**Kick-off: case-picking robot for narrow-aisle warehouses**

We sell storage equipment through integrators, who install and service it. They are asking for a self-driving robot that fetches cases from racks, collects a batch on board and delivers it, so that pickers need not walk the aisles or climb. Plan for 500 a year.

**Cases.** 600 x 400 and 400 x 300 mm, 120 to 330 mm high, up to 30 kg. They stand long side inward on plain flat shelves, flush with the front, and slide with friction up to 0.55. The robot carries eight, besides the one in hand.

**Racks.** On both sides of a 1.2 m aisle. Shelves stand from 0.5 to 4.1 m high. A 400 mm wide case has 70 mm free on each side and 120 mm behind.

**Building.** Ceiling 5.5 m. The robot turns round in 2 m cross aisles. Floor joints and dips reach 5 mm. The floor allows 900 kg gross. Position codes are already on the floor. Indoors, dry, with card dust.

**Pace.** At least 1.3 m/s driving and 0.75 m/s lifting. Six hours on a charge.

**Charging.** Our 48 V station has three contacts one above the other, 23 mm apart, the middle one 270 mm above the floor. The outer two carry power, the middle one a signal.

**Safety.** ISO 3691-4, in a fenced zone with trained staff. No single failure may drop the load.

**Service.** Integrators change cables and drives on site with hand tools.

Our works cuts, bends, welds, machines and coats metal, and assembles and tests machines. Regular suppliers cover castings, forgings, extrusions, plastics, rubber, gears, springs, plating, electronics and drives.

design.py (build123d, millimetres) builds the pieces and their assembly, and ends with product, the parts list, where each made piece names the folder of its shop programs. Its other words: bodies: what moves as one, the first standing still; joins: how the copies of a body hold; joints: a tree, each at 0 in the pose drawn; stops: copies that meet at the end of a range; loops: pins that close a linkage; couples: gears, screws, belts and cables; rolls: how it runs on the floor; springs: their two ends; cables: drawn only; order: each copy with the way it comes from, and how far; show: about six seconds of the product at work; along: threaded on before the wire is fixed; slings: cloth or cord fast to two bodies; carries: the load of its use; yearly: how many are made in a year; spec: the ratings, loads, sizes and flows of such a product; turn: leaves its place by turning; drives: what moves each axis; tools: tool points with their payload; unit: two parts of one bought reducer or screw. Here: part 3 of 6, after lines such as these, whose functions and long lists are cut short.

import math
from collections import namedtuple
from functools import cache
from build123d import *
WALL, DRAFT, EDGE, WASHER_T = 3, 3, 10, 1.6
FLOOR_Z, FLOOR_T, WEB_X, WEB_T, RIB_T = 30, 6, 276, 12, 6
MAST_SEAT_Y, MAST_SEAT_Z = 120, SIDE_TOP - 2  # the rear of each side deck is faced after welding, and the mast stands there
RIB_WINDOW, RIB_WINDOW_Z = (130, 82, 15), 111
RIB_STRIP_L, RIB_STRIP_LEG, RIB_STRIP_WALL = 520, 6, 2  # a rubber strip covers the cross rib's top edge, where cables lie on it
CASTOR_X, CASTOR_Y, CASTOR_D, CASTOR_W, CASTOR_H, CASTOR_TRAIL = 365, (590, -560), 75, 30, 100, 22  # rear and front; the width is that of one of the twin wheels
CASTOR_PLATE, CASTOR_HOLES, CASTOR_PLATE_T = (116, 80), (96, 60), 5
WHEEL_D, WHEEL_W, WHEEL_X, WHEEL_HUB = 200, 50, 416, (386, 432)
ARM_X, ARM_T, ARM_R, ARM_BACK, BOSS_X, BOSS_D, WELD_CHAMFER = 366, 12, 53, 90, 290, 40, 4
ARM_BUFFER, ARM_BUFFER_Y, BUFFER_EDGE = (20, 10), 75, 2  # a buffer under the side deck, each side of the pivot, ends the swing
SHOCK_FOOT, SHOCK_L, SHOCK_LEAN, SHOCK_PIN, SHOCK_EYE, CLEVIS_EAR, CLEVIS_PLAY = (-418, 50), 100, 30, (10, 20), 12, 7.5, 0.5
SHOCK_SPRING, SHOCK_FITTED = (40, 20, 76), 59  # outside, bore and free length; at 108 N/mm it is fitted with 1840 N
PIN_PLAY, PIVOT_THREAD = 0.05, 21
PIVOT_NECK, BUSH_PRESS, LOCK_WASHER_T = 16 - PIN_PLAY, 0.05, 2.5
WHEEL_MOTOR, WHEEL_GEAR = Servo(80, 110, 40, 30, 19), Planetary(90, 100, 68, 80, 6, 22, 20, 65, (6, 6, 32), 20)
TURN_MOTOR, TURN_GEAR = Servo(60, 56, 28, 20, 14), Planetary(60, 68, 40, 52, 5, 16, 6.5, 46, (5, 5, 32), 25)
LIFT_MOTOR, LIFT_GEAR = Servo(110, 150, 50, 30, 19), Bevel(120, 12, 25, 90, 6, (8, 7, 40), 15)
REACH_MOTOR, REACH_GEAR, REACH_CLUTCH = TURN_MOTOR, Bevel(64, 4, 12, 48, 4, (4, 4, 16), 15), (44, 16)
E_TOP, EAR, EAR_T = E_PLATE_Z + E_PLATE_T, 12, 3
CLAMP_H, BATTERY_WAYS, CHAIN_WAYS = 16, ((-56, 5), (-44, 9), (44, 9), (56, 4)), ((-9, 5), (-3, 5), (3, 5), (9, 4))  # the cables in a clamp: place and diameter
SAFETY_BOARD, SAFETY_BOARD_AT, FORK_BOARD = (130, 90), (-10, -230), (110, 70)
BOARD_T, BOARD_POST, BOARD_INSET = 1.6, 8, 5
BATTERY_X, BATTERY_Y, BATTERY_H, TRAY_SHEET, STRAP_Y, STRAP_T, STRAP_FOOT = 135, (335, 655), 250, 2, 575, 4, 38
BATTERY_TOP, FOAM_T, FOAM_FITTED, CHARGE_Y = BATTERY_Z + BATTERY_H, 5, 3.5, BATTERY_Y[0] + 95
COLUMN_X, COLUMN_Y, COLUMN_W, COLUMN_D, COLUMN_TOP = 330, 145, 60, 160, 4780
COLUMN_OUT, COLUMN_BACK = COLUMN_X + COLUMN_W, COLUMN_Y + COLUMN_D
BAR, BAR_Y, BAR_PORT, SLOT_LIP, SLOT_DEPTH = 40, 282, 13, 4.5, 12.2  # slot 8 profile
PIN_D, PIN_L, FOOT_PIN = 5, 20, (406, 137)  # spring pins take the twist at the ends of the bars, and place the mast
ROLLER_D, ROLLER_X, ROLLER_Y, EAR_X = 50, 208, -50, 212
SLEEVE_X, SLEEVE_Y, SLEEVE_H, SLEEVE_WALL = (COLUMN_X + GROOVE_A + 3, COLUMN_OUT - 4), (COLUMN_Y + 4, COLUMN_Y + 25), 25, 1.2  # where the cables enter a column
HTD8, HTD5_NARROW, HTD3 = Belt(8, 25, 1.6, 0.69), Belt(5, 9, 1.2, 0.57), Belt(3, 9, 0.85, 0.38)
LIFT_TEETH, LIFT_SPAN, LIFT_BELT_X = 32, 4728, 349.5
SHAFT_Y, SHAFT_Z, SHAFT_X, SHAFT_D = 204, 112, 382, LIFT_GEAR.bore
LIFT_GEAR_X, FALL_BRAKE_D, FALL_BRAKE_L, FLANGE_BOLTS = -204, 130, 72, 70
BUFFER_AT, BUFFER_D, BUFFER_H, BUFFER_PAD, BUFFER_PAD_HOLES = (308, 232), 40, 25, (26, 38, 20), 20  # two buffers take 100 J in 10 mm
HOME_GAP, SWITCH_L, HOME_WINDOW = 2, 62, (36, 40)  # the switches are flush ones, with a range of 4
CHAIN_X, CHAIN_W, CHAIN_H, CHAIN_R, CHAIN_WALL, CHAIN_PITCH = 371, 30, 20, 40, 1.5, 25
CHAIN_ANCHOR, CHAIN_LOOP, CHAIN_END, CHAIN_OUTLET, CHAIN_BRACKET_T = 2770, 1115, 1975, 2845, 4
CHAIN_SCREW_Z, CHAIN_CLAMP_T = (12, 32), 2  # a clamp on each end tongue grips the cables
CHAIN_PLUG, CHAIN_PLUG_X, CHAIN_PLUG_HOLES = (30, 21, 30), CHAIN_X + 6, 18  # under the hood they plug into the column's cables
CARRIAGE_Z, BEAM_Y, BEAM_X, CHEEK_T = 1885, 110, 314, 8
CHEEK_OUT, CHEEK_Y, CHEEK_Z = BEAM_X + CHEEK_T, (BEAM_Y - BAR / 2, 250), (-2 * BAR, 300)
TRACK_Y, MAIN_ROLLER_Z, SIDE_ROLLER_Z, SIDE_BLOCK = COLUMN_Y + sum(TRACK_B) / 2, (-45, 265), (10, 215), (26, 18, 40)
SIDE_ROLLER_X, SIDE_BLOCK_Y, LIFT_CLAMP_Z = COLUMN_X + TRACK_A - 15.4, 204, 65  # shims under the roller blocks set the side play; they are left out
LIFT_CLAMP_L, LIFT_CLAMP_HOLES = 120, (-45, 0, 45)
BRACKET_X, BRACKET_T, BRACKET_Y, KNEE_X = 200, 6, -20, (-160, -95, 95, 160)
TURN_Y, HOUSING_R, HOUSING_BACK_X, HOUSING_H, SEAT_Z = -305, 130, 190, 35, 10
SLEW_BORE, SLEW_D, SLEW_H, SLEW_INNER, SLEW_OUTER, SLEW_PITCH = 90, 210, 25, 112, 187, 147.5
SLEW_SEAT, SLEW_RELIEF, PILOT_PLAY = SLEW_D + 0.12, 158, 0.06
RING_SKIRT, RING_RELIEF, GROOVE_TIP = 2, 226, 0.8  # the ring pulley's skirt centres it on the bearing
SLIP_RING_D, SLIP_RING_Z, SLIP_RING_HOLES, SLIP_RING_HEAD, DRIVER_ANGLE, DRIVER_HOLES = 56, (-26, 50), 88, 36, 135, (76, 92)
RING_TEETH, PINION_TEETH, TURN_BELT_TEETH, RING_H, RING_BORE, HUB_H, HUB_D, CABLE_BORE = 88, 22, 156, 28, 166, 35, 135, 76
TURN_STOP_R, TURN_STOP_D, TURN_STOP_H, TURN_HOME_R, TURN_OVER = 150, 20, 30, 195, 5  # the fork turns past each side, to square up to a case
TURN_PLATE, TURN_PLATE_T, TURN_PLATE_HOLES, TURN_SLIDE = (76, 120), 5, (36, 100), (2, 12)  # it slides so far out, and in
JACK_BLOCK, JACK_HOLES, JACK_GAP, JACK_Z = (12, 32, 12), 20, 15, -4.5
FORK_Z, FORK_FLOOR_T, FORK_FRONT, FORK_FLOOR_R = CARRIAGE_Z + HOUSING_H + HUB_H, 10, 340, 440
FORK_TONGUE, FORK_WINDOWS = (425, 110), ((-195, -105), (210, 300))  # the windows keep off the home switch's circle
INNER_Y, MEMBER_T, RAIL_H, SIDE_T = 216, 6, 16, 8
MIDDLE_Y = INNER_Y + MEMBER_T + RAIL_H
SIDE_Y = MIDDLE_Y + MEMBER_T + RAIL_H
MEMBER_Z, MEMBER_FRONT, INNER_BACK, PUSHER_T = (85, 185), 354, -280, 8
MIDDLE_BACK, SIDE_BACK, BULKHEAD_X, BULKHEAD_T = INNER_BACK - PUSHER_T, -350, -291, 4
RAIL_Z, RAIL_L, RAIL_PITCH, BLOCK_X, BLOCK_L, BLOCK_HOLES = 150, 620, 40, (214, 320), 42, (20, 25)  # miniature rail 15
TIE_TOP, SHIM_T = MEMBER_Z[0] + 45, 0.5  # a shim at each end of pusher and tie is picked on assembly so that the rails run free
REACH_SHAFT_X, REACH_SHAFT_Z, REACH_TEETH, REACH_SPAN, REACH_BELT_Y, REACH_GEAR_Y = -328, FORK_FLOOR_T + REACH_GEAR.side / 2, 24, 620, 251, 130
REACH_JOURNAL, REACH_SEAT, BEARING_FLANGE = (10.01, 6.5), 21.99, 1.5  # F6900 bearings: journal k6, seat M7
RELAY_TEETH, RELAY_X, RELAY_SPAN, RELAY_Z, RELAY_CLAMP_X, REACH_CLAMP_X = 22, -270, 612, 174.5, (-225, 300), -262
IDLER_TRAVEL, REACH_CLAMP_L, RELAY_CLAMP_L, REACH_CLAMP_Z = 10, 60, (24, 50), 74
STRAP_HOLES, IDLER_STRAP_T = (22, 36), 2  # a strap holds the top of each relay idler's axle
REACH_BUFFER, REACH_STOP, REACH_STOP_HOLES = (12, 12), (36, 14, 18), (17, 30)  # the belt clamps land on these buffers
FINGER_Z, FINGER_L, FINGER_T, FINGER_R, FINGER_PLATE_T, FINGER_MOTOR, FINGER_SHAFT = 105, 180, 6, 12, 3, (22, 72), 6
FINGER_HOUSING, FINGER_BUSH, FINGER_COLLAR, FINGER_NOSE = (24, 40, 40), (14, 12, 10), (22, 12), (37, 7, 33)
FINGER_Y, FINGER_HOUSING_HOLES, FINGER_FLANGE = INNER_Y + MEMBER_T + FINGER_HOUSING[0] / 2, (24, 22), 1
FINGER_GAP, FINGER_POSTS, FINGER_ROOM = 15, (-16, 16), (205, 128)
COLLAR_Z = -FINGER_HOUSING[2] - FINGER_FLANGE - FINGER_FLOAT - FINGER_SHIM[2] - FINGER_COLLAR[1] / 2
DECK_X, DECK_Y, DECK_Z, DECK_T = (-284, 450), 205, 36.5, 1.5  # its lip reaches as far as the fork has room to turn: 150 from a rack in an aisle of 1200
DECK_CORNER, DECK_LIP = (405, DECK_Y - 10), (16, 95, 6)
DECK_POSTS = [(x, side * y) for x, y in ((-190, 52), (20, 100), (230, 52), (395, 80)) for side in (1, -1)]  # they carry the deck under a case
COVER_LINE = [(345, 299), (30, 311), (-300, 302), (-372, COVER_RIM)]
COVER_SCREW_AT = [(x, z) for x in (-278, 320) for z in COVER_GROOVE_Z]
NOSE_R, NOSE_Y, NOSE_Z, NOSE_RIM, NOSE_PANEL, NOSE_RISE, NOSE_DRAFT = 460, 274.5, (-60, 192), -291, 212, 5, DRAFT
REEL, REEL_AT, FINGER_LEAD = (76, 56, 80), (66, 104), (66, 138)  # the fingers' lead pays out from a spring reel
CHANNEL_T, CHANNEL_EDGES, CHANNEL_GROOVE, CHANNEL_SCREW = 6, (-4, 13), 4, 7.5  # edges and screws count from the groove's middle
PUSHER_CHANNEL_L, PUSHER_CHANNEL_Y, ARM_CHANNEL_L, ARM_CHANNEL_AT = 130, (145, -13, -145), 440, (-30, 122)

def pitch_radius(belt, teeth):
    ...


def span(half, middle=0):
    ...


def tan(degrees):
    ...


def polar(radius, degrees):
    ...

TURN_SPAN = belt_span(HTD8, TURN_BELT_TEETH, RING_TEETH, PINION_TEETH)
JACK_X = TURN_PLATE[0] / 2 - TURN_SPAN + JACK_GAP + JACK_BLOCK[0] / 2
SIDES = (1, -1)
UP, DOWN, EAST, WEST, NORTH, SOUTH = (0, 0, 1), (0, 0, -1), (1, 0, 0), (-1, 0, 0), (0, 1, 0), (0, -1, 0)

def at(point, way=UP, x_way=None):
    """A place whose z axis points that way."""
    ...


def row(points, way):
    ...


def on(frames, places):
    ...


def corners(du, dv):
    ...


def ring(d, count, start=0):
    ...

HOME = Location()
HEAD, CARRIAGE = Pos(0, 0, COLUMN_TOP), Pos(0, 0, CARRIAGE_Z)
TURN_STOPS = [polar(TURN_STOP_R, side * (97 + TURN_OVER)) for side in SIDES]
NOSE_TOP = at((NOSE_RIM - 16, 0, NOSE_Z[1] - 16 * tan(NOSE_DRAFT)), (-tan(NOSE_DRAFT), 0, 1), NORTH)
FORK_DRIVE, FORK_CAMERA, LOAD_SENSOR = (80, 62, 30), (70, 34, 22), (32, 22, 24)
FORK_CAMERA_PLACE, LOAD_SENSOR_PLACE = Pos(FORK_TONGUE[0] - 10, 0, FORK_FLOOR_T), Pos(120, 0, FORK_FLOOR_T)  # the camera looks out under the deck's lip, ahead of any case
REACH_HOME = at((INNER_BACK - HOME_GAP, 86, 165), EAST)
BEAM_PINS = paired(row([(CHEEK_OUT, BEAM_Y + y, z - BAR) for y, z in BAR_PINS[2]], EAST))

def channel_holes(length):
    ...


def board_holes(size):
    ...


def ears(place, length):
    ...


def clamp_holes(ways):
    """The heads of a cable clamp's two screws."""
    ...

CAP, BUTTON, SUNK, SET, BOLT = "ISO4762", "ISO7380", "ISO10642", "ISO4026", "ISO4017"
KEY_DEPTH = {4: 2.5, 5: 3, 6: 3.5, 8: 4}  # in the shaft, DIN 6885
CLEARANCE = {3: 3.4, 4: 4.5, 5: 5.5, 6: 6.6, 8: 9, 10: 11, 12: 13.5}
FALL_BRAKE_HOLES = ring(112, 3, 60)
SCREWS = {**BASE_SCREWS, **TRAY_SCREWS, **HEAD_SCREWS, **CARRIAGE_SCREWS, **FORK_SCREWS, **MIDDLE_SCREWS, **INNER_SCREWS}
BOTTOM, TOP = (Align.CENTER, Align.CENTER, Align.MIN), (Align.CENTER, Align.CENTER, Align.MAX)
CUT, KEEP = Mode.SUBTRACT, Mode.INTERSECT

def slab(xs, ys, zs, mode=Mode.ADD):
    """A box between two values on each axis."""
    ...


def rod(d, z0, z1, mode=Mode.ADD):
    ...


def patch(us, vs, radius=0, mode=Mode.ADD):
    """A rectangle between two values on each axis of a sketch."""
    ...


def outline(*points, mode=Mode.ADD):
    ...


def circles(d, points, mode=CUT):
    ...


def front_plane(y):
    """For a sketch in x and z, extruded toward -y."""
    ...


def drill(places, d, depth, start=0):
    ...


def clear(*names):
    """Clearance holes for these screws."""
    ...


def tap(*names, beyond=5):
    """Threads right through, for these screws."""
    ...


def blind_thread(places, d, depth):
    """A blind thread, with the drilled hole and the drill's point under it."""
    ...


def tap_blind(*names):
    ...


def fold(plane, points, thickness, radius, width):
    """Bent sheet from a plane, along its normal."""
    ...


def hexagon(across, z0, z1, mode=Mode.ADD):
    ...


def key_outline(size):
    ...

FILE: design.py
# ---------------------------------------------------------------- carriage
@cache
def make_cheek():
    with BuildPart() as cheek:
        with BuildSketch(Plane.YZ.offset(BEAM_X)) as blank:
            (front, back), (bottom, top) = CHEEK_Y, CHEEK_Z
            outline((front, bottom), (back, bottom), (back, top), (TRACK_Y - 30, top), (COLUMN_Y, 200), (front, 145))  # its top lies behind the column
            fillet(blank.vertices(), 5)
        extrude(amount=CHEEK_T)
        clear("Beam screw", "Roller block screw", "Lift clamp screw", "Chain bracket screw")
        drill(row([(CHEEK_OUT, TRACK_Y, z) for z in MAIN_ROLLER_Z], EAST), 12, CHEEK_T)
        drill(BEAM_PINS, PIN_D, CHEEK_T)
        tap("Buffer pad screw")
    return cheek.part


@cache
def make_buffer_pad():
    """It widens a cheek where this lands on a buffer"""
    width, length, height = BUFFER_PAD
    with BuildPart() as pad:
        Box(width, length, height)
        drill(row([(width / 2, y, 0) for y in span(BUFFER_PAD_HOLES / 2)], EAST), CLEARANCE[8], width)
    return pad.part


@cache
def make_roller_block():
    """It stands on a cheek and carries a roller that runs on the track's floor"""
    out, thick, high = SIDE_BLOCK
    with BuildPart() as block:
        slab((0, out), span(thick / 2), span(high / 2))
        blind_thread(row([(0, 0, z) for z in span(13)], WEST), 5, 14)
        drill([at((SIDE_ROLLER_X - CHEEK_OUT, thick / 2, 0), NORTH)], 8, thick)
    return block.part


@cache
def make_chain_bracket():
    t, z = CHAIN_BRACKET_T, CHAIN_END - CARRIAGE_Z + 22
    x, face = CHEEK_OUT + t / 2, COLUMN_Y - 2 * CHAIN_R + t / 2
    with BuildPart() as bracket:
        fold(Plane.XY.offset(z - 28), [(x, 135), (x, face), (COLUMN_OUT - 2, face)], t, t, 56)
        tap("Chain bracket screw", "Chain end screw")
    return bracket.part


@cache
def make_arm_bracket():
    face = BEAM_Y - BAR / 2 - BRACKET_T / 2
    with BuildPart() as bracket:
        fold(Plane.YZ.offset(-BRACKET_X), [(face, -2 * BAR), (face, -BRACKET_T / 2), (BRACKET_Y, -BRACKET_T / 2)], BRACKET_T, 8, 2 * BRACKET_X)
        clear("Arm bracket screw")
        tap("Carriage arm screw")
    return bracket.part


@cache
def make_knee():
    y, z = BEAM_Y - BAR / 2 - BRACKET_T, -BRACKET_T
    with BuildPart() as knee:
        with BuildSketch(Plane.YZ.offset(-BRACKET_T / 2)):
            outline((y, z - 10), (y, z - 52), (y - 12, z - 52), (y - 80, z - 12), (y - 80, z), (y - 10, z))
        extrude(amount=BRACKET_T)
    return knee.part


@cache
def housing_outline(inset=0):
    back = BEAM_Y + BAR / 2
    reach, slant = math.hypot(HOUSING_BACK_X, back - TURN_Y), math.degrees(math.atan2(back - TURN_Y, HOUSING_BACK_X))
    x, y = polar(HOUSING_R, slant - math.degrees(math.acos(HOUSING_R / reach)))  # where the flank leaves the round end
    with BuildSketch() as sketch:
        with BuildLine():
            Polyline((x, TURN_Y + y), (HOUSING_BACK_X, back), (-HOUSING_BACK_X, back), (-x, TURN_Y + y))
            ThreePointArc((-x, TURN_Y + y), (0, TURN_Y - HOUSING_R), (x, TURN_Y + y))
        make_face()
        fillet(sketch.vertices().group_by(Axis.Y)[-1], 22)
        if inset:
            offset(amount=-inset)
    return sketch.sketch


@cache
def housing_pockets():
    with BuildSketch(Plane.XY.offset(SEAT_Z)) as pockets:
        add(housing_outline(10))
        patch(span(20), span(400), mode=CUT)
        patch(span(HOUSING_BACK_X), (TURN_Y - HOUSING_R, TURN_Y + HOUSING_R), mode=CUT)
        corner = [v for v in pockets.vertices() if abs(v.X) < 21 or v.Y < 0]
        fillet(corner, 12)
    return pockets.sketch


@cache
def make_carriage_arm():
    """The round housing of the turning bearing, with its neck to the beam."""
    with BuildPart() as arm:
        extrude(housing_outline(), amount=HOUSING_H, dir=(0, 0, 1))
        extrude(housing_pockets(), amount=HOUSING_H, dir=(0, 0, 1), mode=CUT)
        with Locations((0, TURN_Y)):
            rod(SLEW_SEAT, SEAT_Z, HOUSING_H, CUT)
            rod(RING_RELIEF, HOUSING_H - RING_SKIRT - 0.5, HOUSING_H, CUT)
            rod(SLEW_RELIEF, SEAT_Z - 2, SEAT_Z, CUT)  # clear of the inner ring
            rod(CABLE_BORE, 0, SEAT_Z, CUT)
        clear("Carriage arm screw")
        tap("Outer ring screw", "Slip ring screw", "Cable clamp screw")
        blind_thread([at((0, TURN_Y + TURN_STOP_R, HOUSING_H))], 8, 14)
        drill([at((0, TURN_Y + TURN_HOME_R, HOUSING_H))], 12, HOUSING_H)
    return arm.part


def groove_circles(belt, teeth):
    """Diameter and centres of a pulley's grooves, one of them on the x axis."""
    return round(0.68 * belt.pitch, 1), ring(2 * (pitch_radius(belt, teeth) - belt.land - 0.11 * belt.pitch), teeth)


@cache
def ring_pulley_rim():
    """HTD 8M grooves, rounded into the lands for the roots of the belt's teeth."""
    with BuildSketch() as rim:
        Circle(pitch_radius(HTD8, RING_TEETH) - HTD8.land)
        circles(*groove_circles(HTD8, RING_TEETH))
        fillet([v for v in rim.vertices() if abs(v.Y) > 0.01], GROOVE_TIP)
    return rim.sketch


@cache
def make_ring_pulley():
    with BuildPart() as pulley:
        extrude(Pos(0, 0, -RING_SKIRT) * ring_pulley_rim(), amount=RING_SKIRT + RING_H, dir=(0, 0, 1))
        rod(RING_BORE, 0, RING_H, CUT)
        rod(SLEW_D + PILOT_PLAY, -RING_SKIRT, 0, CUT)
        with Locations((0, 0, RING_H)), PolarLocations(SLEW_OUTER / 2, 12):
            CounterBoreHole(CLEARANCE[8] / 2, 7, 8)
    return pulley.part


@cache
def make_turn_hub():
    pilot, bore = (SLEW_BORE - PILOT_PLAY) / 2, CABLE_BORE / 2
    with BuildPart() as hub:
        with BuildSketch(Plane.XZ):
            outline((bore, -HUB_H - 5), (pilot - 1, -HUB_H - 5), (pilot, -HUB_H - 4), (pilot, -HUB_H), (HUB_D / 2, -HUB_H),
                    (HUB_D / 2, 0), (pilot, 0), (pilot, 4), (pilot - 1, 5), (bore, 5))
        revolve(axis=Axis.Z)
        clear("Inner ring screw")
    return hub.part


# ---------------------------------------------------------------- fork and telescope
@cache
def make_fork_floor():
    """Its long edges are milled square and to width, as the side plates stand on them."""
    with BuildPart() as floor:
        with BuildSketch():
            patch((-FORK_FLOOR_R, FORK_FRONT), span(SIDE_Y))
            Circle(FORK_FLOOR_R, mode=KEEP)
            patch((0, FORK_TONGUE[0]), span(FORK_TONGUE[1]), 15)
            circles(SLEW_BORE + 0.3, [(0, 0)])
            with Locations(((TURN_SLIDE[1] - TURN_SLIDE[0]) / 2 - TURN_SPAN, 0)):  # the turn reducer slides here
                SlotOverall(TURN_GEAR.d + 1 + sum(TURN_SLIDE), TURN_GEAR.d + 1, mode=CUT)
            for side in SIDES:
                for xs in FORK_WINDOWS:
                    patch(xs, (side * 65, side * 190), 25, CUT)
            patch(span(HOME_WINDOW[0] / 2, TURN_HOME_R), span(HOME_WINDOW[1] / 2), 5, CUT)  # the home switch sees this window
        extrude(amount=FORK_FLOOR_T)
        clear("Inner ring screw", "Reach gearbox screw")
        tap("Bulkhead screw", "Fork sensor screw", "Fork deck screw", "Driver screw", "Turn plate screw", "Jack block screw")
        drill(row([(*point, FORK_FLOOR_T) for point in TURN_STOPS], UP), 6, FORK_FLOOR_T)
        drill(row([(*point, FORK_FLOOR_T) for point in DECK_POSTS], UP), 4, FORK_FLOOR_T)
        tap_blind("Fork side screw")
    return floor.part


@cache
def make_turn_plate():
    """It carries the turn reducer"""
    out, back = TURN_SLIDE
    with BuildPart() as plate:
        with BuildSketch(Plane((-TURN_SPAN, 0, -TURN_PLATE_T))):
            RectangleRounded(*TURN_PLATE, 6)
            Circle(TURN_GEAR.pilot / 2 + 0.15, mode=CUT)
            with Locations(*[(x + (out - back) / 2, y) for x, y in corners(*TURN_PLATE_HOLES)]):
                SlotOverall(out + back + CLEARANCE[6], CLEARANCE[6], mode=CUT)
        extrude(amount=TURN_PLATE_T)
        clear("Turn reducer screw")
    return plate.part


@cache
def make_jack_block():
    """Its screw bears on the turn plate's edge"""
    length, width, height = JACK_BLOCK
    with BuildPart() as block:
        slab(span(length / 2, JACK_X), span(width / 2), (-height, 0))
        clear("Jack block screw")
        tap("Jack screw")
    return block.part


@cache
def make_fork_side():
    with BuildPart() as side:
        with BuildSketch(front_plane(SIDE_Y + SIDE_T)) as blank:
            patch((BULKHEAD_X + 2, COVER_LINE[0][0]), (0, MEMBER_Z[1] + 1))
            patch((SIDE_BACK, 0), (0, MEMBER_Z[0]))
            fillet(blank.vertices(), 4)
            circles(REACH_SEAT, [(REACH_SHAFT_X, REACH_SHAFT_Z)])
            with Locations((REACH_SHAFT_X + REACH_SPAN, REACH_SHAFT_Z)):  # the idler is drawn forward to tension its belt
                SlotOverall(IDLER_TRAVEL + CLEARANCE[8], CLEARANCE[8], mode=CUT)
        extrude(amount=SIDE_T)
        chamfer([edge for edge in side.edges().filter_by(GeomType.CIRCLE) if abs(2 * edge.radius - REACH_SEAT) < 0.01], 0.5)
        clear("Fork side screw", "Side block screw", "Side clamp screw", "Reach stop screw")
        drill(row([(x, SIDE_Y + SIDE_T, z) for x, z in COVER_SCREW_AT], NORTH), 4, SIDE_T)
    return side.part


@cache
def make_fork_deck():
    y, foot, top = DECK_Y - DECK_T / 2, FORK_FLOOR_T + DECK_T / 2, DECK_Z - DECK_T / 2
    with BuildPart() as deck:
        fold(Plane.YZ.offset(DECK_X[0]), [(-y - 24, foot), (-y, foot), (-y, top), (y, top), (y, foot), (y + 24, foot)], DECK_T, DECK_T, FORK_FRONT - DECK_X[0])
        run, half, drop = DECK_LIP
        knee, edge = DECK_X[1] - run, [(FORK_FRONT - 5, DECK_CORNER[1]), DECK_CORNER, (DECK_X[1] - run - 5, half)]
        with BuildSketch(Plane.XY.offset(DECK_Z)):
            outline(*edge, *[(x, -y) for x, y in edge[::-1]])
        extrude(amount=-DECK_T)
        fold(front_plane(half), [(knee - 10, top), (knee, top), (DECK_X[1], top - drop)], DECK_T, DECK_T, 2 * half)  # lead-in lip
        clear("Fork deck screw")
        drill([LOAD_SENSOR_PLACE * Pos(0, 0, DECK_Z)], 14, 20)
    return deck.part


@cache
def make_bulkhead():
    t, x = BULKHEAD_T, BULKHEAD_X - BULKHEAD_T / 2
    roof = (NOSE_TOP * Pos(0, 0, -WALL - t / 2)).position
    with BuildPart() as wall:
        tips = [(x + dx, roof.Z + (x + dx - roof.X) * tan(NOSE_DRAFT)) for dx in (0, -28)]
        fold(front_plane(SIDE_Y - 1), [(x + 30, FORK_FLOOR_T + t / 2), (x, FORK_FLOOR_T + t / 2), *tips], t, t, 2 * SIDE_Y - 2)
        for side in SIDES:
            slab(span(40, x), (side * (DECK_Y - 8), side * NOSE_Y), (0, 26), CUT)
            slab(span(40, x), (side * (MIDDLE_Y - 6), side * NOSE_Y), (0, MEMBER_Z[0] - 1), CUT)  # for the reach belts
        slab(span(40, x), span(40), (0, DECK_Z - 4), CUT)  # for the cables
        clear("Bulkhead screw")
        tap("Fork drive screw", "Nose screw")
        drill(SCREWS["Fork board screw"].places, 3, 15)
        drill([REACH_HOME], 12, 20)
        drill([at((BULKHEAD_X, *FINGER_LEAD), EAST)], 9, 20)
    return wall.part


@cache
def make_middle_arm():
    with BuildPart() as arm:
        with BuildSketch(front_plane(MIDDLE_Y + MEMBER_T)):
            patch((MIDDLE_BACK, MEMBER_FRONT), MEMBER_Z)
            patch((MIDDLE_BACK, REACH_CLAMP_X + 26), (66, MEMBER_Z[0]))  # carries the belt clamp
            for x in (RELAY_X - 10, RELAY_X + RELAY_SPAN + 10):  # room for the idlers
                patch(span(25, x), (RELAY_Z - 6.5, MEMBER_Z[1] + 10), 3, CUT)
            patch((FINGER_ROOM[0], MEMBER_FRONT + 20), (0, FINGER_ROOM[1]), 10, CUT)  # the finger's drive lies here when the arms are in
        extrude(amount=MEMBER_T)
        clear("Middle block screw", "Reach clamp screw", "Stage tie screw")
        tap("Middle rail screw")
        tap_blind("Relay idler screw", "Idler strap screw")
    return arm.part


@cache
def make_idler_strap():
    with BuildPart() as strap:
        with BuildSketch():
            patch((-5, STRAP_HOLES[1] + 5), span(4.5), 3)
            circles(3.1, [(x, 0) for x in (0, *STRAP_HOLES)])
        extrude(amount=IDLER_STRAP_T)
    return strap.part


@cache
def make_reach_stop():
    length, width, height = REACH_STOP
    with BuildPart() as stop:
        slab((0, length), span(width / 2), span(height / 2))
        blind_thread([at((0, 0, 0), WEST)], 4, 10)
        drill(row([(x, width / 2, 0) for x in REACH_STOP_HOLES], NORTH), 4, width)
    return stop.part


@cache
def make_slip_ring_driver():
    """It takes the slip ring's square head round with the fork, and leaves it free to find its own centre."""
    with BuildPart() as driver:
        with BuildSketch():
            Circle(SLIP_RING_HEAD - 3)
            patch((0, DRIVER_HOLES[1] + 7), span(6.5), 3)
            Rectangle(SLIP_RING_HEAD + 0.2, SLIP_RING_HEAD + 0.2, rotation=45, mode=CUT)
            circles(CLEARANCE[4], [(r, 0) for r in DRIVER_HOLES])
        extrude(amount=2)
    return driver.part


@cache
def make_inner_arm():
    with BuildPart() as arm:
        slab((INNER_BACK, MEMBER_FRONT), (INNER_Y, INNER_Y + MEMBER_T), MEMBER_Z)
        clear("Inner clamp screw", "Pusher screw")
        tap("Inner rail screw", "Inner stop screw", "Finger housing screw", "Channel screw")
    return arm.part


@cache
def make_pusher():
    with BuildPart() as pusher:
        with BuildSketch(Plane.YZ.offset(INNER_BACK)):
            patch(span(INNER_Y - SHIM_T), MEMBER_Z)
            circles(10.5, [FINGER_LEAD])  # for the bush that grips the lead
        extrude(amount=PUSHER_T)
        tap_blind("Pusher screw")
        tap("Channel screw")
    return pusher.part


def channel_section():
    with BuildSketch() as section:
        patch(CHANNEL_EDGES, (0, CHANNEL_T))
        patch(span(CHANNEL_GROOVE / 2), span(CHANNEL_GROOVE), 1, CUT)
    return section.sketch


def make_channel(length):
    """A profile along x, whose groove is closed by the face that it lies on."""
    with BuildPart() as channel:
        extrude(Plane.YZ.offset(-length / 2) * channel_section(), amount=length)
        with Locations(*channel_holes(length)):
            CounterSinkHole(CLEARANCE[3] / 2, 3.36, counter_sink_angle=90)
    return channel.part


def make_pusher_channel():
    return make_channel(PUSHER_CHANNEL_L)


def make_arm_channel():
    return make_channel(ARM_CHANNEL_L)


@cache
def make_stage_tie():
    with BuildPart() as tie:
        slab((MIDDLE_BACK, INNER_BACK), span(MIDDLE_Y - SHIM_T), (MEMBER_Z[0], TIE_TOP))
        tap_blind("Stage tie screw")
    return tie.part


@cache
def make_shim(x, y, top, screws):
    with BuildPart() as shim:
        slab((x, x + PUSHER_T), (y - SHIM_T, y), (MEMBER_Z[0], top))
        clear(screws)
    return shim.part


def make_pusher_shim():
    return make_shim(INNER_BACK, INNER_Y, MEMBER_Z[1], "Pusher screw")


def make_tie_shim():
    return make_shim(MIDDLE_BACK, MIDDLE_Y, TIE_TOP, "Stage tie screw")


# A finger's pieces are drawn about its axis: z runs forward from the arm's tip, and x points in, to the arm.
@cache
def make_finger_housing():
    width, height, length = FINGER_HOUSING
    with BuildPart() as housing:
        slab(span(width / 2), span(height / 2), (-length, 0))
        rod(FINGER_BUSH[0], -length, 0, CUT)
        drill(row([(width / 2, v, u - length / 2) for u, v in corners(*FINGER_HOUSING_HOLES)], EAST), CLEARANCE[4], width)
        blind_thread(row([(0, y, -length) for y in FINGER_POSTS], DOWN), 3, 9)
    return housing.part


@cache
def make_finger_spindle():
    (base, tip, length), r = FINGER_NOSE, (FINGER_BUSH[1] - PIN_PLAY) / 2
    back, seat = 1 - FINGER_HOUSING[2] - FINGER_GAP, FINGER_FLANGE + FINGER_T
    with BuildPart() as spindle:
        with BuildSketch(Plane.XZ):
            outline((0, back), (r - 0.5, back), (r, back + 0.5), (r, seat), (base / 2, seat), (base / 2, seat + 3), (tip / 2, seat + length), (0, seat + length))
        revolve(axis=Axis.Z)
        rod(FINGER_SHAFT + 0.1, back, back + 11, CUT)
        with Locations((0, 0, back + 11)):
            Cone(FINGER_SHAFT / 2 + 0.05, 0, 0.3 * (FINGER_SHAFT + 0.1), align=BOTTOM, mode=CUT)
        drill([at((-r - 1, 0, COLLAR_Z), WEST)], 4.1, r + 1)  # the collar's screw passes here to the flat of the motor's shaft
    return spindle.part


@cache
def make_finger_plate():
    with BuildPart() as plate:
        with BuildSketch():
            RectangleRounded(FINGER_HOUSING[0] - 1, FINGER_HOUSING[1] + 2, 3)
            circles(CLEARANCE[3], [(0, y) for y in FINGER_POSTS])
            circles(6.6, [(0, 0)])
        extrude(amount=FINGER_PLATE_T)
        with Locations(*[(0, y, FINGER_PLATE_T) for y in span(8)]):
            CounterSinkHole(CLEARANCE[3] / 2, 3.36, counter_sink_angle=90)
    return plate.part


@cache
def make_finger():
    with BuildPart() as finger:
        with BuildSketch():
            outline((0, -FINGER_R), (FINGER_L - 6, -6), (FINGER_L - 6, 6), (0, FINGER_R))
            Circle(FINGER_R)
            circles(12, [(FINGER_L - 6, 0)], Mode.ADD)
            Circle(FINGER_BUSH[1] / 2 + 0.1, mode=CUT)
        extrude(amount=FINGER_T)
    return finger.part


@cache
def make_board(size):
    with BuildPart() as board:
        with BuildSketch():
            RectangleRounded(*size, 2)
            circles(3.2, board_holes(size))
        extrude(amount=BOARD_T)
    return board.part


def make_safety_board():
    return make_board(SAFETY_BOARD)


def make_fork_board():
    return make_board(FORK_BOARD)


# ---------------------------------------------------------------- bought: fasteners
CAP_HEAD = {3: 5.5, 4: 7, 5: 8.5, 6: 10, 8: 13, 10: 16, 12: 18}
BUTTON_HEAD = {3: 5.7, 4: 7.6, 5: 9.5, 6: 10.5}


@cache
def make_screw(head, d, length):
    with BuildPart() as screw:
        rod(d, -length, 0)
        if head == CAP:
            rod(CAP_HEAD[d], 0, d)
        elif head == BUTTON:
            rod(BUTTON_HEAD[d], 0, 0.1 * d)
            with Locations((0, 0, 0.1 * d)):
                Cone(BUTTON_HEAD[d] / 2, 0.45 * d, 0.45 * d, align=BOTTOM)
        elif head == SUNK:
            Cone(d / 2, 1.12 * d, 0.62 * d, align=TOP)
        top = {CAP: d, BUTTON: 0.55 * d}.get(head, 0)
        if head == BOLT:
            hexagon(CAP_HEAD[d], 0, 0.66 * d)
        else:
            hexagon({CAP: 0.8, SET: 0.5}.get(head, 0.62) * d, top - 0.4 * d, top, CUT)
    return screw.part


@cache
def make_nut(d, across, height):
    with BuildPart() as nut:
        hexagon(across, 0, height)
        rod(d, 0, height, CUT)
    return nut.part


@cache
def make_sleeve(d, bore, length):
    """A washer or a spacer."""
    with BuildPart() as sleeve:
        rod(d, 0, length)
        rod(bore, 0, length, CUT)
    return sleeve.part


@cache
def make_lock_nut(d, across, height, collar):
    """A nut with a nylon insert."""
    with BuildPart() as nut:
        hexagon(across, 0, height)
        rod(across - 1, height, height + collar)
        rod(d, 0, height + collar, CUT)
    return nut.part


@cache
def make_grommet(hole, bore, wall):
    """The wall's outer face lies at z = 0."""
    with BuildPart() as grommet:
        rod(hole + 4, 0, 2)
        rod(hole, -wall, 0)
        rod(hole + 2, -wall - 2, -wall)
        rod(bore, -wall - 2, 2, CUT)
    return grommet.part


@cache
def make_column_sleeve():
    with BuildPart() as sleeve:
        with BuildSketch(Plane.XY.offset(MAST_SEAT_Z)):
            patch(SLEEVE_X, SLEEVE_Y, 2)
            offset(amount=-SLEEVE_WALL, mode=CUT)
        extrude(amount=SLEEVE_H)
    return sleeve.part


@cache
def make_battery_pad():
    with BuildPart() as pad:
        slab(span(BATTERY_X - 10), span(25, STRAP_Y), (BATTERY_TOP, BATTERY_TOP + FOAM_T))
    return pad.part


@cache
def make_rubber_pad():
    with BuildPart() as pad:
        Cone(8.4, 10, 3, align=TOP)
    return pad.part


def make_strip(length, width, thickness):
    """A flat self-adhesive strip."""
    with BuildPart() as strip:
        Box(length, width, thickness, align=BOTTOM)
    return strip.part


@cache
def make_post(d, across, length, stud):
    """A hexagon standoff with a stud below and a thread above."""
    with BuildPart() as post:
        hexagon(across, 0, length)
        rod(d, -stud, 0)
        rod(d, length - min(2 * d, length - 2), length, CUT)
    return post.part


@cache
def make_slot_nut():
    """For slot 8; its shoulders bear under the lips at z = 0."""
    with BuildPart() as nut:
        with BuildSketch(Plane.YZ.offset(-8)):
            half = [(3.9, 1.2), (3.9, 0), (6.75, 0), (6.75, -4), (4.35, -6.4)]
            outline(*half, *[(-y, z) for y, z in half[::-1]])
        extrude(amount=22)
        rod(6, -7, 2, CUT)
    return nut.part


@cache
def make_key(size):
    """DIN 6885 A; it lies along x, on the floor of its keyway."""
    with BuildPart() as key:
        with BuildSketch():
            key_outline(size)
        extrude(amount=size[1])
    return key.part


@cache
def make_eye():
    with BuildPart() as eye:
        rod(10, -17, 0)
        rod(25, 0, 8)
        with Locations((0, 0, 23)):
            Torus(17.5, 5, rotation=(90, 0, 0))
    return eye.part


@cache
def make_buffer(d, height, stud, stud_l=10):
    with BuildPart() as buffer:
        rod(d, 0, height)
        fillet(buffer.edges().group_by(Axis.Z)[-1], BUFFER_EDGE)
        rod(stud, -stud_l, 0)
    return buffer.part


@cache
def make_bush(d, bore, length, flange_d, flange):
    """The face that it is pressed up to lies at z = 0."""
    with BuildPart() as bush:
        rod(flange_d, 0, flange)
        rod(d + BUSH_PRESS, -length, 0)
        rod(bore + 0.02, -length, flange, CUT)
    return bush.part


@cache
def make_spring_pin():  # it is drawn as it sits, a little over its hole, and without its slit
    with BuildPart() as pin:
        rod(PIN_D + BUSH_PRESS, -PIN_L, 0)
        chamfer(pin.edges().filter_by(GeomType.CIRCLE), 0.5)
        rod(PIN_D - 2, -PIN_L, 0, CUT)
    return pin.part


def make_shoulder_screw(d, length):
    with BuildPart() as screw:
        rod(8, -13, 0)
        rod(d - 0.02, 0, length)
        rod(16, length, length + 7)
        hexagon(5, length + 3, length + 7, CUT)
    return screw.part


@cache
def make_finger_collar():
    d, width = FINGER_COLLAR
    with BuildPart() as collar:
        rod(d, *span(width / 2))
        rod(FINGER_BUSH[1], -width, width, CUT)
        drill([at((-d / 2, 0, 0), WEST)], 4, d / 2)
    return collar.part


@cache
def make_cable_clamp(ways):
    """Two halves of plastic round cables that run along y."""
    ends = [place.position.X for place in clamp_holes(ways)]
    with BuildPart() as clamp:
        slab((ends[0] - 6, ends[1] + 6), span(8), (0, CLAMP_H))
        for x, d in ways:
            drill([at((x, 8, CLAMP_H / 2), NORTH)], d, 16)
        drill(clamp_holes(ways), CLEARANCE[4], CLAMP_H)
    return clamp.part


@cache
def make_edge_strip():
    length, height, corner = RIB_WINDOW
    with BuildPart() as strip:
        for grow, z0, z1, mode in ((3, -2, 0, Mode.ADD), (0, 0, RIB_T, Mode.ADD), (1, RIB_T, RIB_T + 2, Mode.ADD), (-2, -2, RIB_T + 2, CUT)):
            with BuildSketch(Plane.XY.offset(z0)):
                RectangleRounded(length + 2 * grow, height + 2 * grow, corner + grow)
            extrude(amount=z1 - z0, mode=mode)
    return strip.part


@cache
def make_rib_strip():
    """A U of rubber along x, pushed over an edge at z = 0."""
    with BuildPart() as strip:
        with BuildSketch(Plane.YZ):
            patch(span(RIB_T / 2 + RIB_STRIP_WALL), (-RIB_STRIP_LEG, RIB_STRIP_WALL), RIB_STRIP_WALL / 2)
            patch(span(RIB_T / 2), (-RIB_STRIP_LEG, 0), mode=CUT)
        extrude(amount=RIB_STRIP_L / 2, both=True)
    return strip.part


# ---------------------------------------------------------------- bought: servo gear motors
def square_body(side, z0, z1, corner):
    with BuildSketch(Plane.XY.offset(z0)) as section:
        Rectangle(side, side)
        chamfer(section.vertices(), corner)
    extrude(section.sketch, amount=z1 - z0, dir=(0, 0, 1))


def keyway(bore, key, z0, z1):
    """A bore along z with a hub's keyway toward +x."""
    rod(bore, z0, z1, CUT)
    slab((0, bore / 2 + key[1] - KEY_DEPTH[key[0]] + 0.3), span(key[0] / 2 + 0.02), (z0, z1), CUT)


@cache
def make_stator(motor):
    """The motor's flange lies at z = 0 and its body below."""
    with BuildPart() as stator:
        square_body(motor.flange, -8, 0, 3)
        square_body(motor.flange, -motor.stator, -8, motor.flange / 5)
        rod(motor.flange / 2 + 1, 12 - motor.stator, -12, CUT)
        rod(motor.shaft + 0.1, -motor.stator, 0, CUT)
        slab((motor.flange / 2, motor.flange / 2 + 10), span(11), (6 - motor.stator, 30 - motor.stator))  # power socket
    return stator.part


@cache
def make_brake(motor):
    with BuildPart() as brake:
        square_body(motor.flange, -motor.stator - motor.brake, -motor.stator, motor.flange / 5)
        rod(motor.shaft + 0.1, -motor.stator - motor.brake, 0, CUT)
    return brake.part


@cache
def make_encoder(motor):
    top = -motor.stator - motor.brake
    with BuildPart() as encoder:
        rod(0.9 * motor.flange, top - motor.encoder, top)
        fillet(encoder.edges().group_by(Axis.Z)[0], 4)
        rod(motor.shaft + 2, top - 10, top, CUT)
        slab((0.4 * motor.flange, motor.flange / 2 + 6), span(7), (top - 15, top - 3))  # signal socket
    return encoder.part


@cache
def make_rotor(motor, pinion):
    with BuildPart() as rotor:
        rod(motor.shaft, -motor.stator - motor.brake - 8, pinion)
        rod(motor.flange / 2, 12.2 - motor.stator, -12.2)
    return rotor.part


@cache
def make_reducer(gear, motor):
    """The output face lies at z = 0, the motor's flange at the other end."""
    with BuildPart() as case:
        rod(gear.d, -gear.length, 0)
        square_body(motor.flange, -gear.length, 9 - gear.length, 3)
        rod(gear.pilot, 0, 3)
        rod(gear.d - 16, 14 - gear.length, -22, CUT)
        rod(gear.shaft + 4.1, -22, 3, CUT)
        rod(motor.shaft + 2, -gear.length, 14 - gear.length, CUT)
        drill(row([(x, y, 0) for x, y in ring(gear.circle, 4, 45)], UP), gear.screw, 16)
    return case.part


@cache
def make_reducer_output(gear, motor):
    with BuildPart() as output:
        rod(gear.d - 17, 14.2 - gear.length, -22.2)
        rod(gear.shaft + 4, -23, gear.collar)
        rod(gear.shaft, 0, gear.shaft_l)
        rod(motor.shaft + 1, 14 - gear.length, 31 - gear.length, CUT)
        with BuildSketch(Plane(key_place(gear))):
            key_outline(gear.key)
        extrude(amount=gear.shaft, mode=CUT)
        if gear is WHEEL_GEAR:
            rod(8, gear.shaft_l - 22, gear.shaft_l, CUT)
    return output.part


def key_place(gear):
    return at((gear.shaft / 2 - KEY_DEPTH[gear.key[0]], 0, gear.shaft_l - 2 - gear.key[2] / 2), EAST, UP)


@cache
def make_bevel_case(gear, motor):
    """The hollow shaft runs along z, and the motor stands toward +y."""
    half = gear.side / 2
    with BuildPart() as case:
        slab(span(half), span(half), span(half))
        chamfer(case.edges().filter_by(Axis.Z).group_by(Axis.X)[-1], 2)
        slab(span(motor.flange / 2), (half, half + gear.adapter), span(motor.flange / 2))
        rod(0.7 * gear.side + 1, -half / 2 - 0.2, half / 2 + 0.2, CUT)
        rod(1.6 * gear.bore + 0.1, -half, half, CUT)
        drill([at((0, half + gear.adapter, 0), NORTH)], motor.shaft + 2, half)
        drill(bevel_holes(gear), gear.screw, 2 * gear.screw + 1)
    return case.part


def bevel_holes(gear):
    """The tapped holes that hold the gearbox: the lift's take its torque arm, the telescope's stands on them."""
    if gear is LIFT_GEAR:
        return row([(u, v, gear.side / 2) for u, v in corners(gear.holes, gear.holes)], UP)
    return row([(u, -gear.side / 2, v) for u, v in corners(gear.holes, gear.holes)], SOUTH)


@cache
def make_bevel_output(gear, key_angle):
    half = gear.side / 2
    with BuildPart() as output:
        rod(1.6 * gear.bore, -half, half)
        rod(0.7 * gear.side, -half / 2, half / 2)
        if gear is REACH_GEAR:  # the slip clutch, with its disc springs and their nut
            rod(1.6 * gear.bore, half, half + 1)
            rod(REACH_CLUTCH[0], half + 1, half + REACH_CLUTCH[1] / 2)
            hexagon(REACH_CLUTCH[0] - 12, half + REACH_CLUTCH[1] / 2, half + REACH_CLUTCH[1])
        with Locations(Rot(0, 0, key_angle)):
            keyway(gear.bore, gear.key, -half, gear.side)
    return output.part


@cache
def make_fall_brake():
    with BuildPart() as brake:
        rod(FALL_BRAKE_D, 0, FALL_BRAKE_L)
        with Locations((0, 0, 12)):  # the gap between its friction flange and its coil
            Torus(FALL_BRAKE_D / 2, 2, mode=CUT)
        rod(41, 0, FALL_BRAKE_L, CUT)
        rod(97, 8, 16, CUT)
        drill(row([(x, y, FALL_BRAKE_L) for x, y in FALL_BRAKE_HOLES], UP), CLEARANCE[6], FALL_BRAKE_L)
    return brake.part


@cache
def make_fall_brake_disc():
    with BuildPart() as disc:
        rod(40, 4, FALL_BRAKE_L - 4)
        rod(96, 8.2, 15.8)
        keyway(SHAFT_D, LIFT_GEAR.key, 0, FALL_BRAKE_L)
    return disc.part


@cache
def make_finger_motor():
    d, length = FINGER_MOTOR
    with BuildPart() as motor:
        rod(d, -length, 0)
        rod(FINGER_SHAFT + 0.1, -8, 0, CUT)
        rod(9.2, -10.2, -7.8, CUT)
        drill(row([(0, y, 0) for y in span(8)], UP), 3, 6)
    return motor.part


@cache
def make_finger_shaft():
    length = FINGER_PLATE_T + FINGER_GAP - 4
    with BuildPart() as shaft:
        rod(FINGER_SHAFT, -8, length)
        rod(9, -10, -8)
        slab((-FINGER_SHAFT, 0.5 - FINGER_SHAFT / 2), span(3), (FINGER_PLATE_T, length), CUT)
    return shaft.part

# ---------------------------------------------------------------- bought: wheels, bearings and guides
@cache
def make_tyre():
    with BuildPart() as tyre:
        rod(WHEEL_D, *span(WHEEL_W / 2))
        fillet(tyre.edges().filter_by(GeomType.CIRCLE), 5)
        rod(WHEEL_D - 30, *span(WHEEL_W / 2), CUT)
    return tyre.part


@cache
def make_wheel_hub():
    inner, outer = (x - WHEEL_X for x in WHEEL_HUB)
    with BuildPart() as hub:
        rod(WHEEL_D - 30, *span(WHEEL_W / 2))
        rod(WHEEL_D - 48, 6, WHEEL_W, CUT)
        rod(WHEEL_D - 48, -WHEEL_W, -6, CUT)
        rod(50, inner, outer)
        keyway(WHEEL_GEAR.shaft, WHEEL_GEAR.key, inner, outer)
    return hub.part


@cache
def make_castor_plate():
    with BuildPart() as plate:
        with BuildSketch(Plane.XY.offset(CASTOR_H)):
            RectangleRounded(*CASTOR_PLATE, 8)
            circles(CLEARANCE[8], corners(*CASTOR_HOLES))
        extrude(amount=-CASTOR_PLATE_T)
        rod(62, CASTOR_H - 10, CASTOR_H - CASTOR_PLATE_T)
        rod(20.2, CASTOR_H - 10, CASTOR_H - 6, CUT)
        rod(34.4, CASTOR_H - 6, CASTOR_H, CUT)
    return plate.part


@cache
def make_castor_fork():
    crown, axle, half = CASTOR_H - 10.1, CASTOR_D / 2, CASTOR_W + 8
    with BuildPart() as fork:
        with BuildSketch(Plane.YZ.offset(-half)):
            outline((-24, crown - 4), (24, crown - 4), (CASTOR_TRAIL + 16, axle + 22), (CASTOR_TRAIL + 14, axle), (CASTOR_TRAIL - 12, axle - 6), (-24, crown - 22))
            circles(28, [(CASTOR_TRAIL, axle)], Mode.ADD)
        extrude(amount=2 * half)
        slab(span(CASTOR_W + 4), span(60), (0, crown - 9), CUT)
        rod(66, crown - 6, crown)
        rod(20, crown, CASTOR_H - 5)
        rod(34, CASTOR_H - 5.9, CASTOR_H - 1)
        with Locations(at((0, CASTOR_TRAIL, axle), EAST)):
            rod(15, -half, half)
            for side in SIDES:
                rod(22, side * half, side * (half + 5))
    return fork.part


@cache
def make_castor_wheel():
    with BuildPart() as wheel:
        for side in SIDES:
            rod(CASTOR_D, side * 2, side * (CASTOR_W + 2))
        fillet([edge for edge in wheel.edges().filter_by(GeomType.CIRCLE)], 4)
        rod(36, *span(CASTOR_W + 3.8))
        rod(15.1, *span(CASTOR_W + 4), CUT)
    return wheel.part


def shock_end():
    """A clevis about a pin along x, whose inner ear is tapped, and the spring's seat over it."""
    gap, seat = (ARM_T + CLEVIS_PLAY) / 2, (SHOCK_L - SHOCK_FITTED) / 2
    with BuildPart() as end:
        with BuildSketch(Plane.YZ.offset(-gap - CLEVIS_EAR)):
            Circle(SHOCK_PIN[0])
            patch(span(SHOCK_PIN[0]), (0, seat - 3))
            Circle(4, mode=CUT)
        extrude(amount=2 * (gap + CLEVIS_EAR))
        slab(span(gap), span(SHOCK_EYE), span(SHOCK_EYE + 2), CUT)
        drill([at((gap + CLEVIS_EAR, 0, 0), EAST)], SHOCK_PIN[0], CLEVIS_EAR)
        rod(SHOCK_SPRING[0] + 2, seat - 3, seat)
        rod(SHOCK_SPRING[1] - 0.5, seat, seat + 8)
    return end.part


def make_shock_case():
    with BuildPart() as case:
        add(shock_end())
        rod(SHOCK_SPRING[1] - 0.5, 24, 62)
        rod(15.1, 30, 56, CUT)
        rod(8.1, 56, 62, CUT)
    return case.part


def make_shock_rod():
    with BuildPart() as piston:
        with Locations(at((0, 0, SHOCK_L), DOWN, EAST)):
            add(shock_end())
        rod(8, 46, SHOCK_L - 24)
        rod(15, 40, 46)
    return piston.part


def make_shock_spring():
    with BuildPart() as spring:
        rod(SHOCK_SPRING[0], *span(SHOCK_FITTED / 2, SHOCK_L / 2))
        rod(SHOCK_SPRING[1], 0, SHOCK_L, CUT)
    return spring.part


@cache
def make_flange_housing():  # flange, hub and bolt holes of a UCF205; the grease nipple is left out
    with BuildPart() as housing:
        with BuildSketch():
            RectangleRounded(95, 95, 12.5)
            circles(12, corners(FLANGE_BOLTS, FLANGE_BOLTS))
        extrude(amount=14)
        rod(68, 14, 27)
        rod(38.1, 0, 27, CUT)
        rod(46.1, 9.9, 22.1, CUT)
    return housing.part


@cache
def make_flange_ring():
    with BuildPart() as inner:
        rod(38, 2, 36)
        rod(46, 10, 22)
        rod(SHAFT_D, 0, 36, CUT)
        drill([at((0, 20, 31), NORTH)], 6, 20)
    return inner.part


@cache
def make_reach_bearing():
    """The outer ring of an F6900; the face that its flange lies on is at z = 0."""
    with BuildPart() as race:
        rod(25, -BEARING_FLANGE, 0)
        rod(22, 0, 6 - BEARING_FLANGE)
        rod(13.2, -BEARING_FLANGE, 6, CUT)
        rod(16.1, 0.4, 2.6, CUT)
    return race.part


@cache
def make_reach_bearing_ring():
    with BuildPart() as race:
        rod(13, -BEARING_FLANGE, 6 - BEARING_FLANGE)
        rod(16, 0.5, 2.5)
        rod(10, -BEARING_FLANGE, 6, CUT)
    return race.part


@cache
def make_slew_ring(inner):
    r, far = (SLEW_PITCH / 2 - 0.03, SLEW_BORE / 2) if inner else (SLEW_PITCH / 2 + 0.03, SLEW_D / 2 - 0.02)
    with BuildPart() as race:
        with BuildSketch(Plane.XZ):
            outline((far, 0), (r, 0), (r, 0.3 * SLEW_H), (r + SLEW_H / 5, SLEW_H / 2), (r, 0.7 * SLEW_H), (r, SLEW_H), (far, SLEW_H))
        revolve(axis=Axis.Z)
        drill(row([(x, y, SLEW_H) for x, y in ring(SLEW_INNER if inner else SLEW_OUTER, 12)], UP), 8 if inner else CLEARANCE[8], SLEW_H)
    return race.part


@cache
def make_roller_stud(roller):
    top = roller.neck + roller.width
    with BuildPart() as stud:
        rod(roller.stud, -roller.stud_l, 0)
        rod(roller.stud + 8, 0, roller.neck)
        rod(roller.stud + 4, roller.neck, top)
        rod(roller.stud + 8, top - 3, top)
        hexagon(roller.stud / 2, top - 4, top, CUT)
    return stud.part


@cache
def make_roller_tyre(roller):
    top = roller.neck + roller.width
    with BuildPart() as tyre:
        rod(roller.d, roller.neck + 0.1, top)
        fillet(tyre.edges().filter_by(GeomType.CIRCLE), 1.5)
        rod(roller.stud + 4.1, 0, top, CUT)
        rod(roller.stud + 8.4, top - 3.1, top, CUT)
    return tyre.part


@cache
def make_tray_roller():
    with BuildPart() as tube:
        rod(ROLLER_D, -ROLLER_X, ROLLER_X)
        chamfer(tube.edges().filter_by(GeomType.CIRCLE), 2)
        rod(ROLLER_D - 3, 15 - ROLLER_X, ROLLER_X - 15, CUT)
        rod(12.1, -ROLLER_X, ROLLER_X, CUT)
    return tube.part


@cache
def make_tray_roller_axle():
    with BuildPart() as axle:
        rod(12, -EAR_X - 8, EAR_X + 8)
        for side in SIDES:
            rod(20, side * (ROLLER_X + 0.2), side * EAR_X)
    return axle.part


def rail_section(play):
    w, n = 7.5 + play, 6.3 + play
    half = [(w, -play), (w, 4.5), (n, 5.8), (n, 6.8), (w, 8), (w, 10 + play)]
    outline(*half, *[(-y, z) for y, z in half[::-1]])


@cache
def make_rail():
    with BuildPart() as rail:
        with BuildSketch(Plane.YZ):
            rail_section(0)
        extrude(amount=RAIL_L / 2, both=True)
        with Locations((0, 0, 10)), GridLocations(RAIL_PITCH, 1, 16, 1):
            CounterBoreHole(1.75, 3, 4.5)
    return rail.part


@cache
def make_rail_block():
    with BuildPart() as block:
        slab(span(13.5), span(16), (4, RAIL_H))
        slab(span(BLOCK_L / 2), span(15.5), (4, RAIL_H - 0.6))
        with BuildSketch(Plane.YZ):
            rail_section(0.05)
        extrude(amount=BLOCK_L, both=True, mode=CUT)
        drill(row([(u, v, RAIL_H) for u, v in corners(*BLOCK_HOLES)], UP), 3, 5)
    return block.part


# ---------------------------------------------------------------- bought: toothed belts, pulleys and clamps
@cache
def make_belt(belt, n1, n2, distance):
    """The first pulley turns about z at the origin, the second at x = distance; a tooth sits at the far side of each."""
    r1, r2 = pitch_radius(belt, n1), pitch_radius(belt, n2)
    lean = math.asin((r1 - r2) / distance)
    wrap1, run, wrap2 = r1 * (math.pi / 2 + lean), distance * math.cos(lean), r2 * (math.pi / 2 - lean)
    half = wrap1 + run + wrap2

    def point(s, out):
        """s along the pitch line from the far side of the first pulley, and so far outside it."""
        s = s % (2 * half)
        side, s = (1, s) if s <= half else (-1, 2 * half - s)
        if s < wrap1:
            return -(r1 + out) * math.cos(s / r1), side * (r1 + out) * math.sin(s / r1)
        if s < wrap1 + run:
            return (r1 + out) * math.sin(lean) + (s - wrap1) * math.cos(lean), side * ((r1 + out) * math.cos(lean) - (s - wrap1) * math.sin(lean))
        return distance + (r2 + out) * math.cos((half - s) / r2), side * (r2 + out) * math.sin((half - s) / r2)

    land, tip = 0.05 - belt.land, -belt.land - 0.39 * belt.pitch
    tooth = [(-0.28, land), (-0.14, tip), (0.14, tip), (0.28, land)]
    teeth = [point((k + u) * belt.pitch, out) for k in range(round(2 * half / belt.pitch)) for u, out in tooth]
    a, b, c, d, near, far = (point(s, belt.back) for s in (wrap1, wrap1 + run, -wrap1 - run, -wrap1, 0, half))
    with BuildPart() as loop:
        back = Wire([Edge.make_line(a, b), Edge.make_three_point_arc(b, far, c), Edge.make_line(c, d), Edge.make_three_point_arc(d, near, a)])
        extrude(Pos(0, 0, -belt.width / 2) * Face(back, [Wire.make_polygon(teeth)]), amount=belt.width, dir=(0, 0, 1), clean=False)
    return loop.part


def pulley_rim(belt, teeth, flange):
    """Teeth between two flanges, about z = 0."""
    radius, face = pitch_radius(belt, teeth), belt.width / 2 + flange * 2 / 3
    with BuildSketch(Plane.XY.offset(-face)) as section:
        Circle(radius - belt.land)
        circles(*groove_circles(belt, teeth))
    extrude(section.sketch, amount=2 * face, dir=(0, 0, 1))
    for side in SIDES:
        rod(2 * (radius + belt.back + 0.6), side * face, side * (face + flange))
    return face + flange


@cache
def make_pulley(belt, teeth, flange, bore, key, hub, hub_l, screw_at, screw):
    """Its hub stands toward +z, with a set screw over the keyway."""
    with BuildPart() as pulley:
        edge = pulley_rim(belt, teeth, flange)
        rod(hub, edge, edge + hub_l)
        keyway(bore, key, -edge, edge + hub_l)
        drill([at((hub / 2, 0, screw_at), EAST)], screw, hub / 2)
    return pulley.part


@cache
def make_idler(belt, teeth, flange, race):
    with BuildPart() as idler:
        edge = pulley_rim(belt, teeth, flange)
        rod(race + 0.1, -edge, edge, CUT)
        rod(race + 3.1, -2.1, 2.1, CUT)
    return idler.part


@cache
def make_idler_sleeve(bore, race, z0, z1):
    """The inner rings of an idler's bearings, with their spacer."""
    with BuildPart() as sleeve:
        rod(race, z0, z1)
        rod(race + 3, -2, 2)
        rod(bore, z0, z1, CUT)
    return sleeve.part


def belt_gap(belt):
    """From the pitch line, outward: the room that a belt takes in a clamp."""
    return -belt.land - 0.39 * belt.pitch, belt.back


@cache
def make_lift_clamp():  # the jaws' teeth are left out
    inside, back = belt_gap(HTD8)
    with BuildPart() as clamp:
        slab((0, LIFT_BELT_X + HTD8.width / 2 + 1 - CHEEK_OUT), span(11), span(LIFT_CLAMP_L / 2))
        slab((LIFT_BELT_X - HTD8.width / 2 - 0.5 - CHEEK_OUT, 60), (-back, -inside), span(LIFT_CLAMP_L / 2), CUT)
        drill(row([(0, 0, z) for z in LIFT_CLAMP_HOLES], WEST), 6, 11)
    return clamp.part


@cache
def make_reach_clamp():  # the jaws' teeth are left out
    run, face = REACH_SHAFT_Z + pitch_radius(HTD5_NARROW, REACH_TEETH), MIDDLE_Y + MEMBER_T
    with BuildPart() as clamp:
        slab(span(REACH_CLAMP_L / 2), (face, SIDE_Y - 1), (run - 7, MEMBER_Z[0] - 3))
        slab(span(REACH_CLAMP_L / 2), (REACH_BELT_Y - HTD5_NARROW.width / 2 - 0.5, SIDE_Y), [run + z for z in belt_gap(HTD5_NARROW)], CUT)
        drill(row([(x, face, REACH_CLAMP_Z) for x in span(12)], SOUTH), 4, 12)
    return clamp.part


@cache
def make_relay_clamp(length):  # the jaws' teeth are left out
    run = RAIL_H + MEMBER_T / 2 - pitch_radius(HTD3, RELAY_TEETH)
    with BuildPart() as clamp:
        slab(span(length / 2), (0, 13), span(7.5))
        slab(span(length / 2), [run - y for y in belt_gap(HTD3)], (-HTD3.width / 2 - 0.5, 8), CUT)
        drill(row([(x, 0, 0) for x in span(7)], SOUTH), 3, 5)
    return clamp.part


@cache
def make_cable_chain():
    """It hangs from the column in a narrow loop and rises to the carriage."""
    fixed = COLUMN_Y - CHAIN_H / 2
    moving, middle = fixed - 2 * CHAIN_R, fixed - CHAIN_R

    def band(half):
        with BuildSketch(Plane.YZ.offset(CHAIN_X)) as loop:
            circles(2 * (CHAIN_R + half), [(middle, CHAIN_LOOP)], Mode.ADD)
            circles(2 * (CHAIN_R - half), [(middle, CHAIN_LOOP)])
            patch(span(60, middle), (CHAIN_LOOP, CHAIN_LOOP + 60), mode=CUT)
            patch(span(half, fixed), (CHAIN_LOOP, CHAIN_ANCHOR))
            patch(span(half, moving), (CHAIN_LOOP, CHAIN_END))
        return loop.sketch

    links = [Pos(CHAIN_X, y, z) for y, top in ((fixed, CHAIN_ANCHOR), (moving, CHAIN_END)) for z in range(CHAIN_LOOP + 14, top - 10, CHAIN_PITCH)]
    links += [Pos(CHAIN_X, middle, CHAIN_LOOP) * Rot(angle, 0, 0) * Pos(0, CHAIN_R, 0) for angle in range(-18, -180, -36)]
    with BuildPart() as chain:
        extrude(band(CHAIN_H / 2), amount=CHAIN_W / 2, both=True)
        extrude(band(CHAIN_H / 2 - CHAIN_WALL), amount=CHAIN_W / 2 - CHAIN_WALL, both=True, mode=CUT)
        with Locations(*links):  # the openings between the crossbars
            Box(CHAIN_W - 2 * CHAIN_WALL, CHAIN_H + 6, 11, mode=CUT)
        for y, z in ((fixed, CHAIN_ANCHOR), (moving, CHAIN_END)):  # end tongues
            slab(span(CHAIN_W / 2, CHAIN_X), (y + CHAIN_H / 2 - CHAIN_WALL, y + CHAIN_H / 2), (z, z + 42))
        drill(SCREWS["Chain anchor screw"].places + on(CARRIAGE, SCREWS["Chain end screw"].places), CLEARANCE[4], CHAIN_CLAMP_T + 3)
    return chain.part


def make_chain_clamp():
    """Its foot lies on a chain's end tongue, under the tongue's two screws; the cables run along y."""
    pitch, middle = CHAIN_SCREW_Z[1] - CHAIN_SCREW_Z[0], CHAIN_H / 2 - CHAIN_WALL
    with BuildPart() as clamp:
        slab(span(CHAIN_W / 2 - 1), span(pitch / 2 + 6), (0, CHAIN_CLAMP_T))
        slab(span(CHAIN_W / 2 - 1), span(5), (0, middle + 6))
        for x, d in CHAIN_WAYS:
            drill([at((x, 5, middle), NORTH)], d, 10)
        drill(row([(0, y, CHAIN_CLAMP_T) for y in span(pitch / 2)], UP), CLEARANCE[4], CHAIN_CLAMP_T)
    return clamp.part


def make_chain_plug():
    """A socket in the column's wall, with its angled plug in place."""
    width, depth, height = CHAIN_PLUG
    with BuildPart() as housing:
        slab(span(width / 2, CHAIN_X), (COLUMN_Y - depth, COLUMN_Y), span(height / 2, CHAIN_OUTLET))
        fillet(housing.edges().filter_by(Axis.Y), 2)
        with Locations(at((CHAIN_PLUG_X, COLUMN_Y, CHAIN_OUTLET), NORTH)):
            rod(16, 0, 5)
        clear("Chain plug screw")
    return housing.part


# ---------------------------------------------------------------- bought: electrics, sensors and trim
@cache
def make_device(length, width, height, fins=0):
    """A boxed unit with a screw ear at each end and a row of sockets on top"""
    with BuildPart() as box:
        slab(span(width / 2), span(length / 2), (0, height - 5))
        fillet(box.edges().filter_by(Axis.Z), 3)
        slab(span(min(width / 2 - 3, 25)), span(length / 2 + EAR), (0, EAR_T))
        slab(span(width / 2 - 5), (length / 2 - 16, length / 2 - 4), (height - 5, height))
        for k in range(fins):
            slab(span(1.5, (k - (fins - 1) / 2) * (width - 14) / (fins - 1)), (4 - length / 2, length / 2 - 22), (height - 5, height))
        drill(ears(HOME, length), CLEARANCE[4], EAR_T)
    return box.part


def make_fork_camera():
    """A flat camera that looks along x, with two lenses and a lamp between them"""
    length, depth, height = FORK_CAMERA
    with BuildPart() as camera:
        slab(span(depth / 2), span(length / 2), (0, height))
        fillet(camera.edges().filter_by(Axis.Z), 3)
        slab(span(8), span(length / 2 + EAR), (0, EAR_T))
        drill(ears(HOME, length), CLEARANCE[4], EAR_T)
        drill(row([(depth / 2, y, height / 2 - 1) for y in (-20, 0, 20)], EAST), 12, 1)
    return camera.part
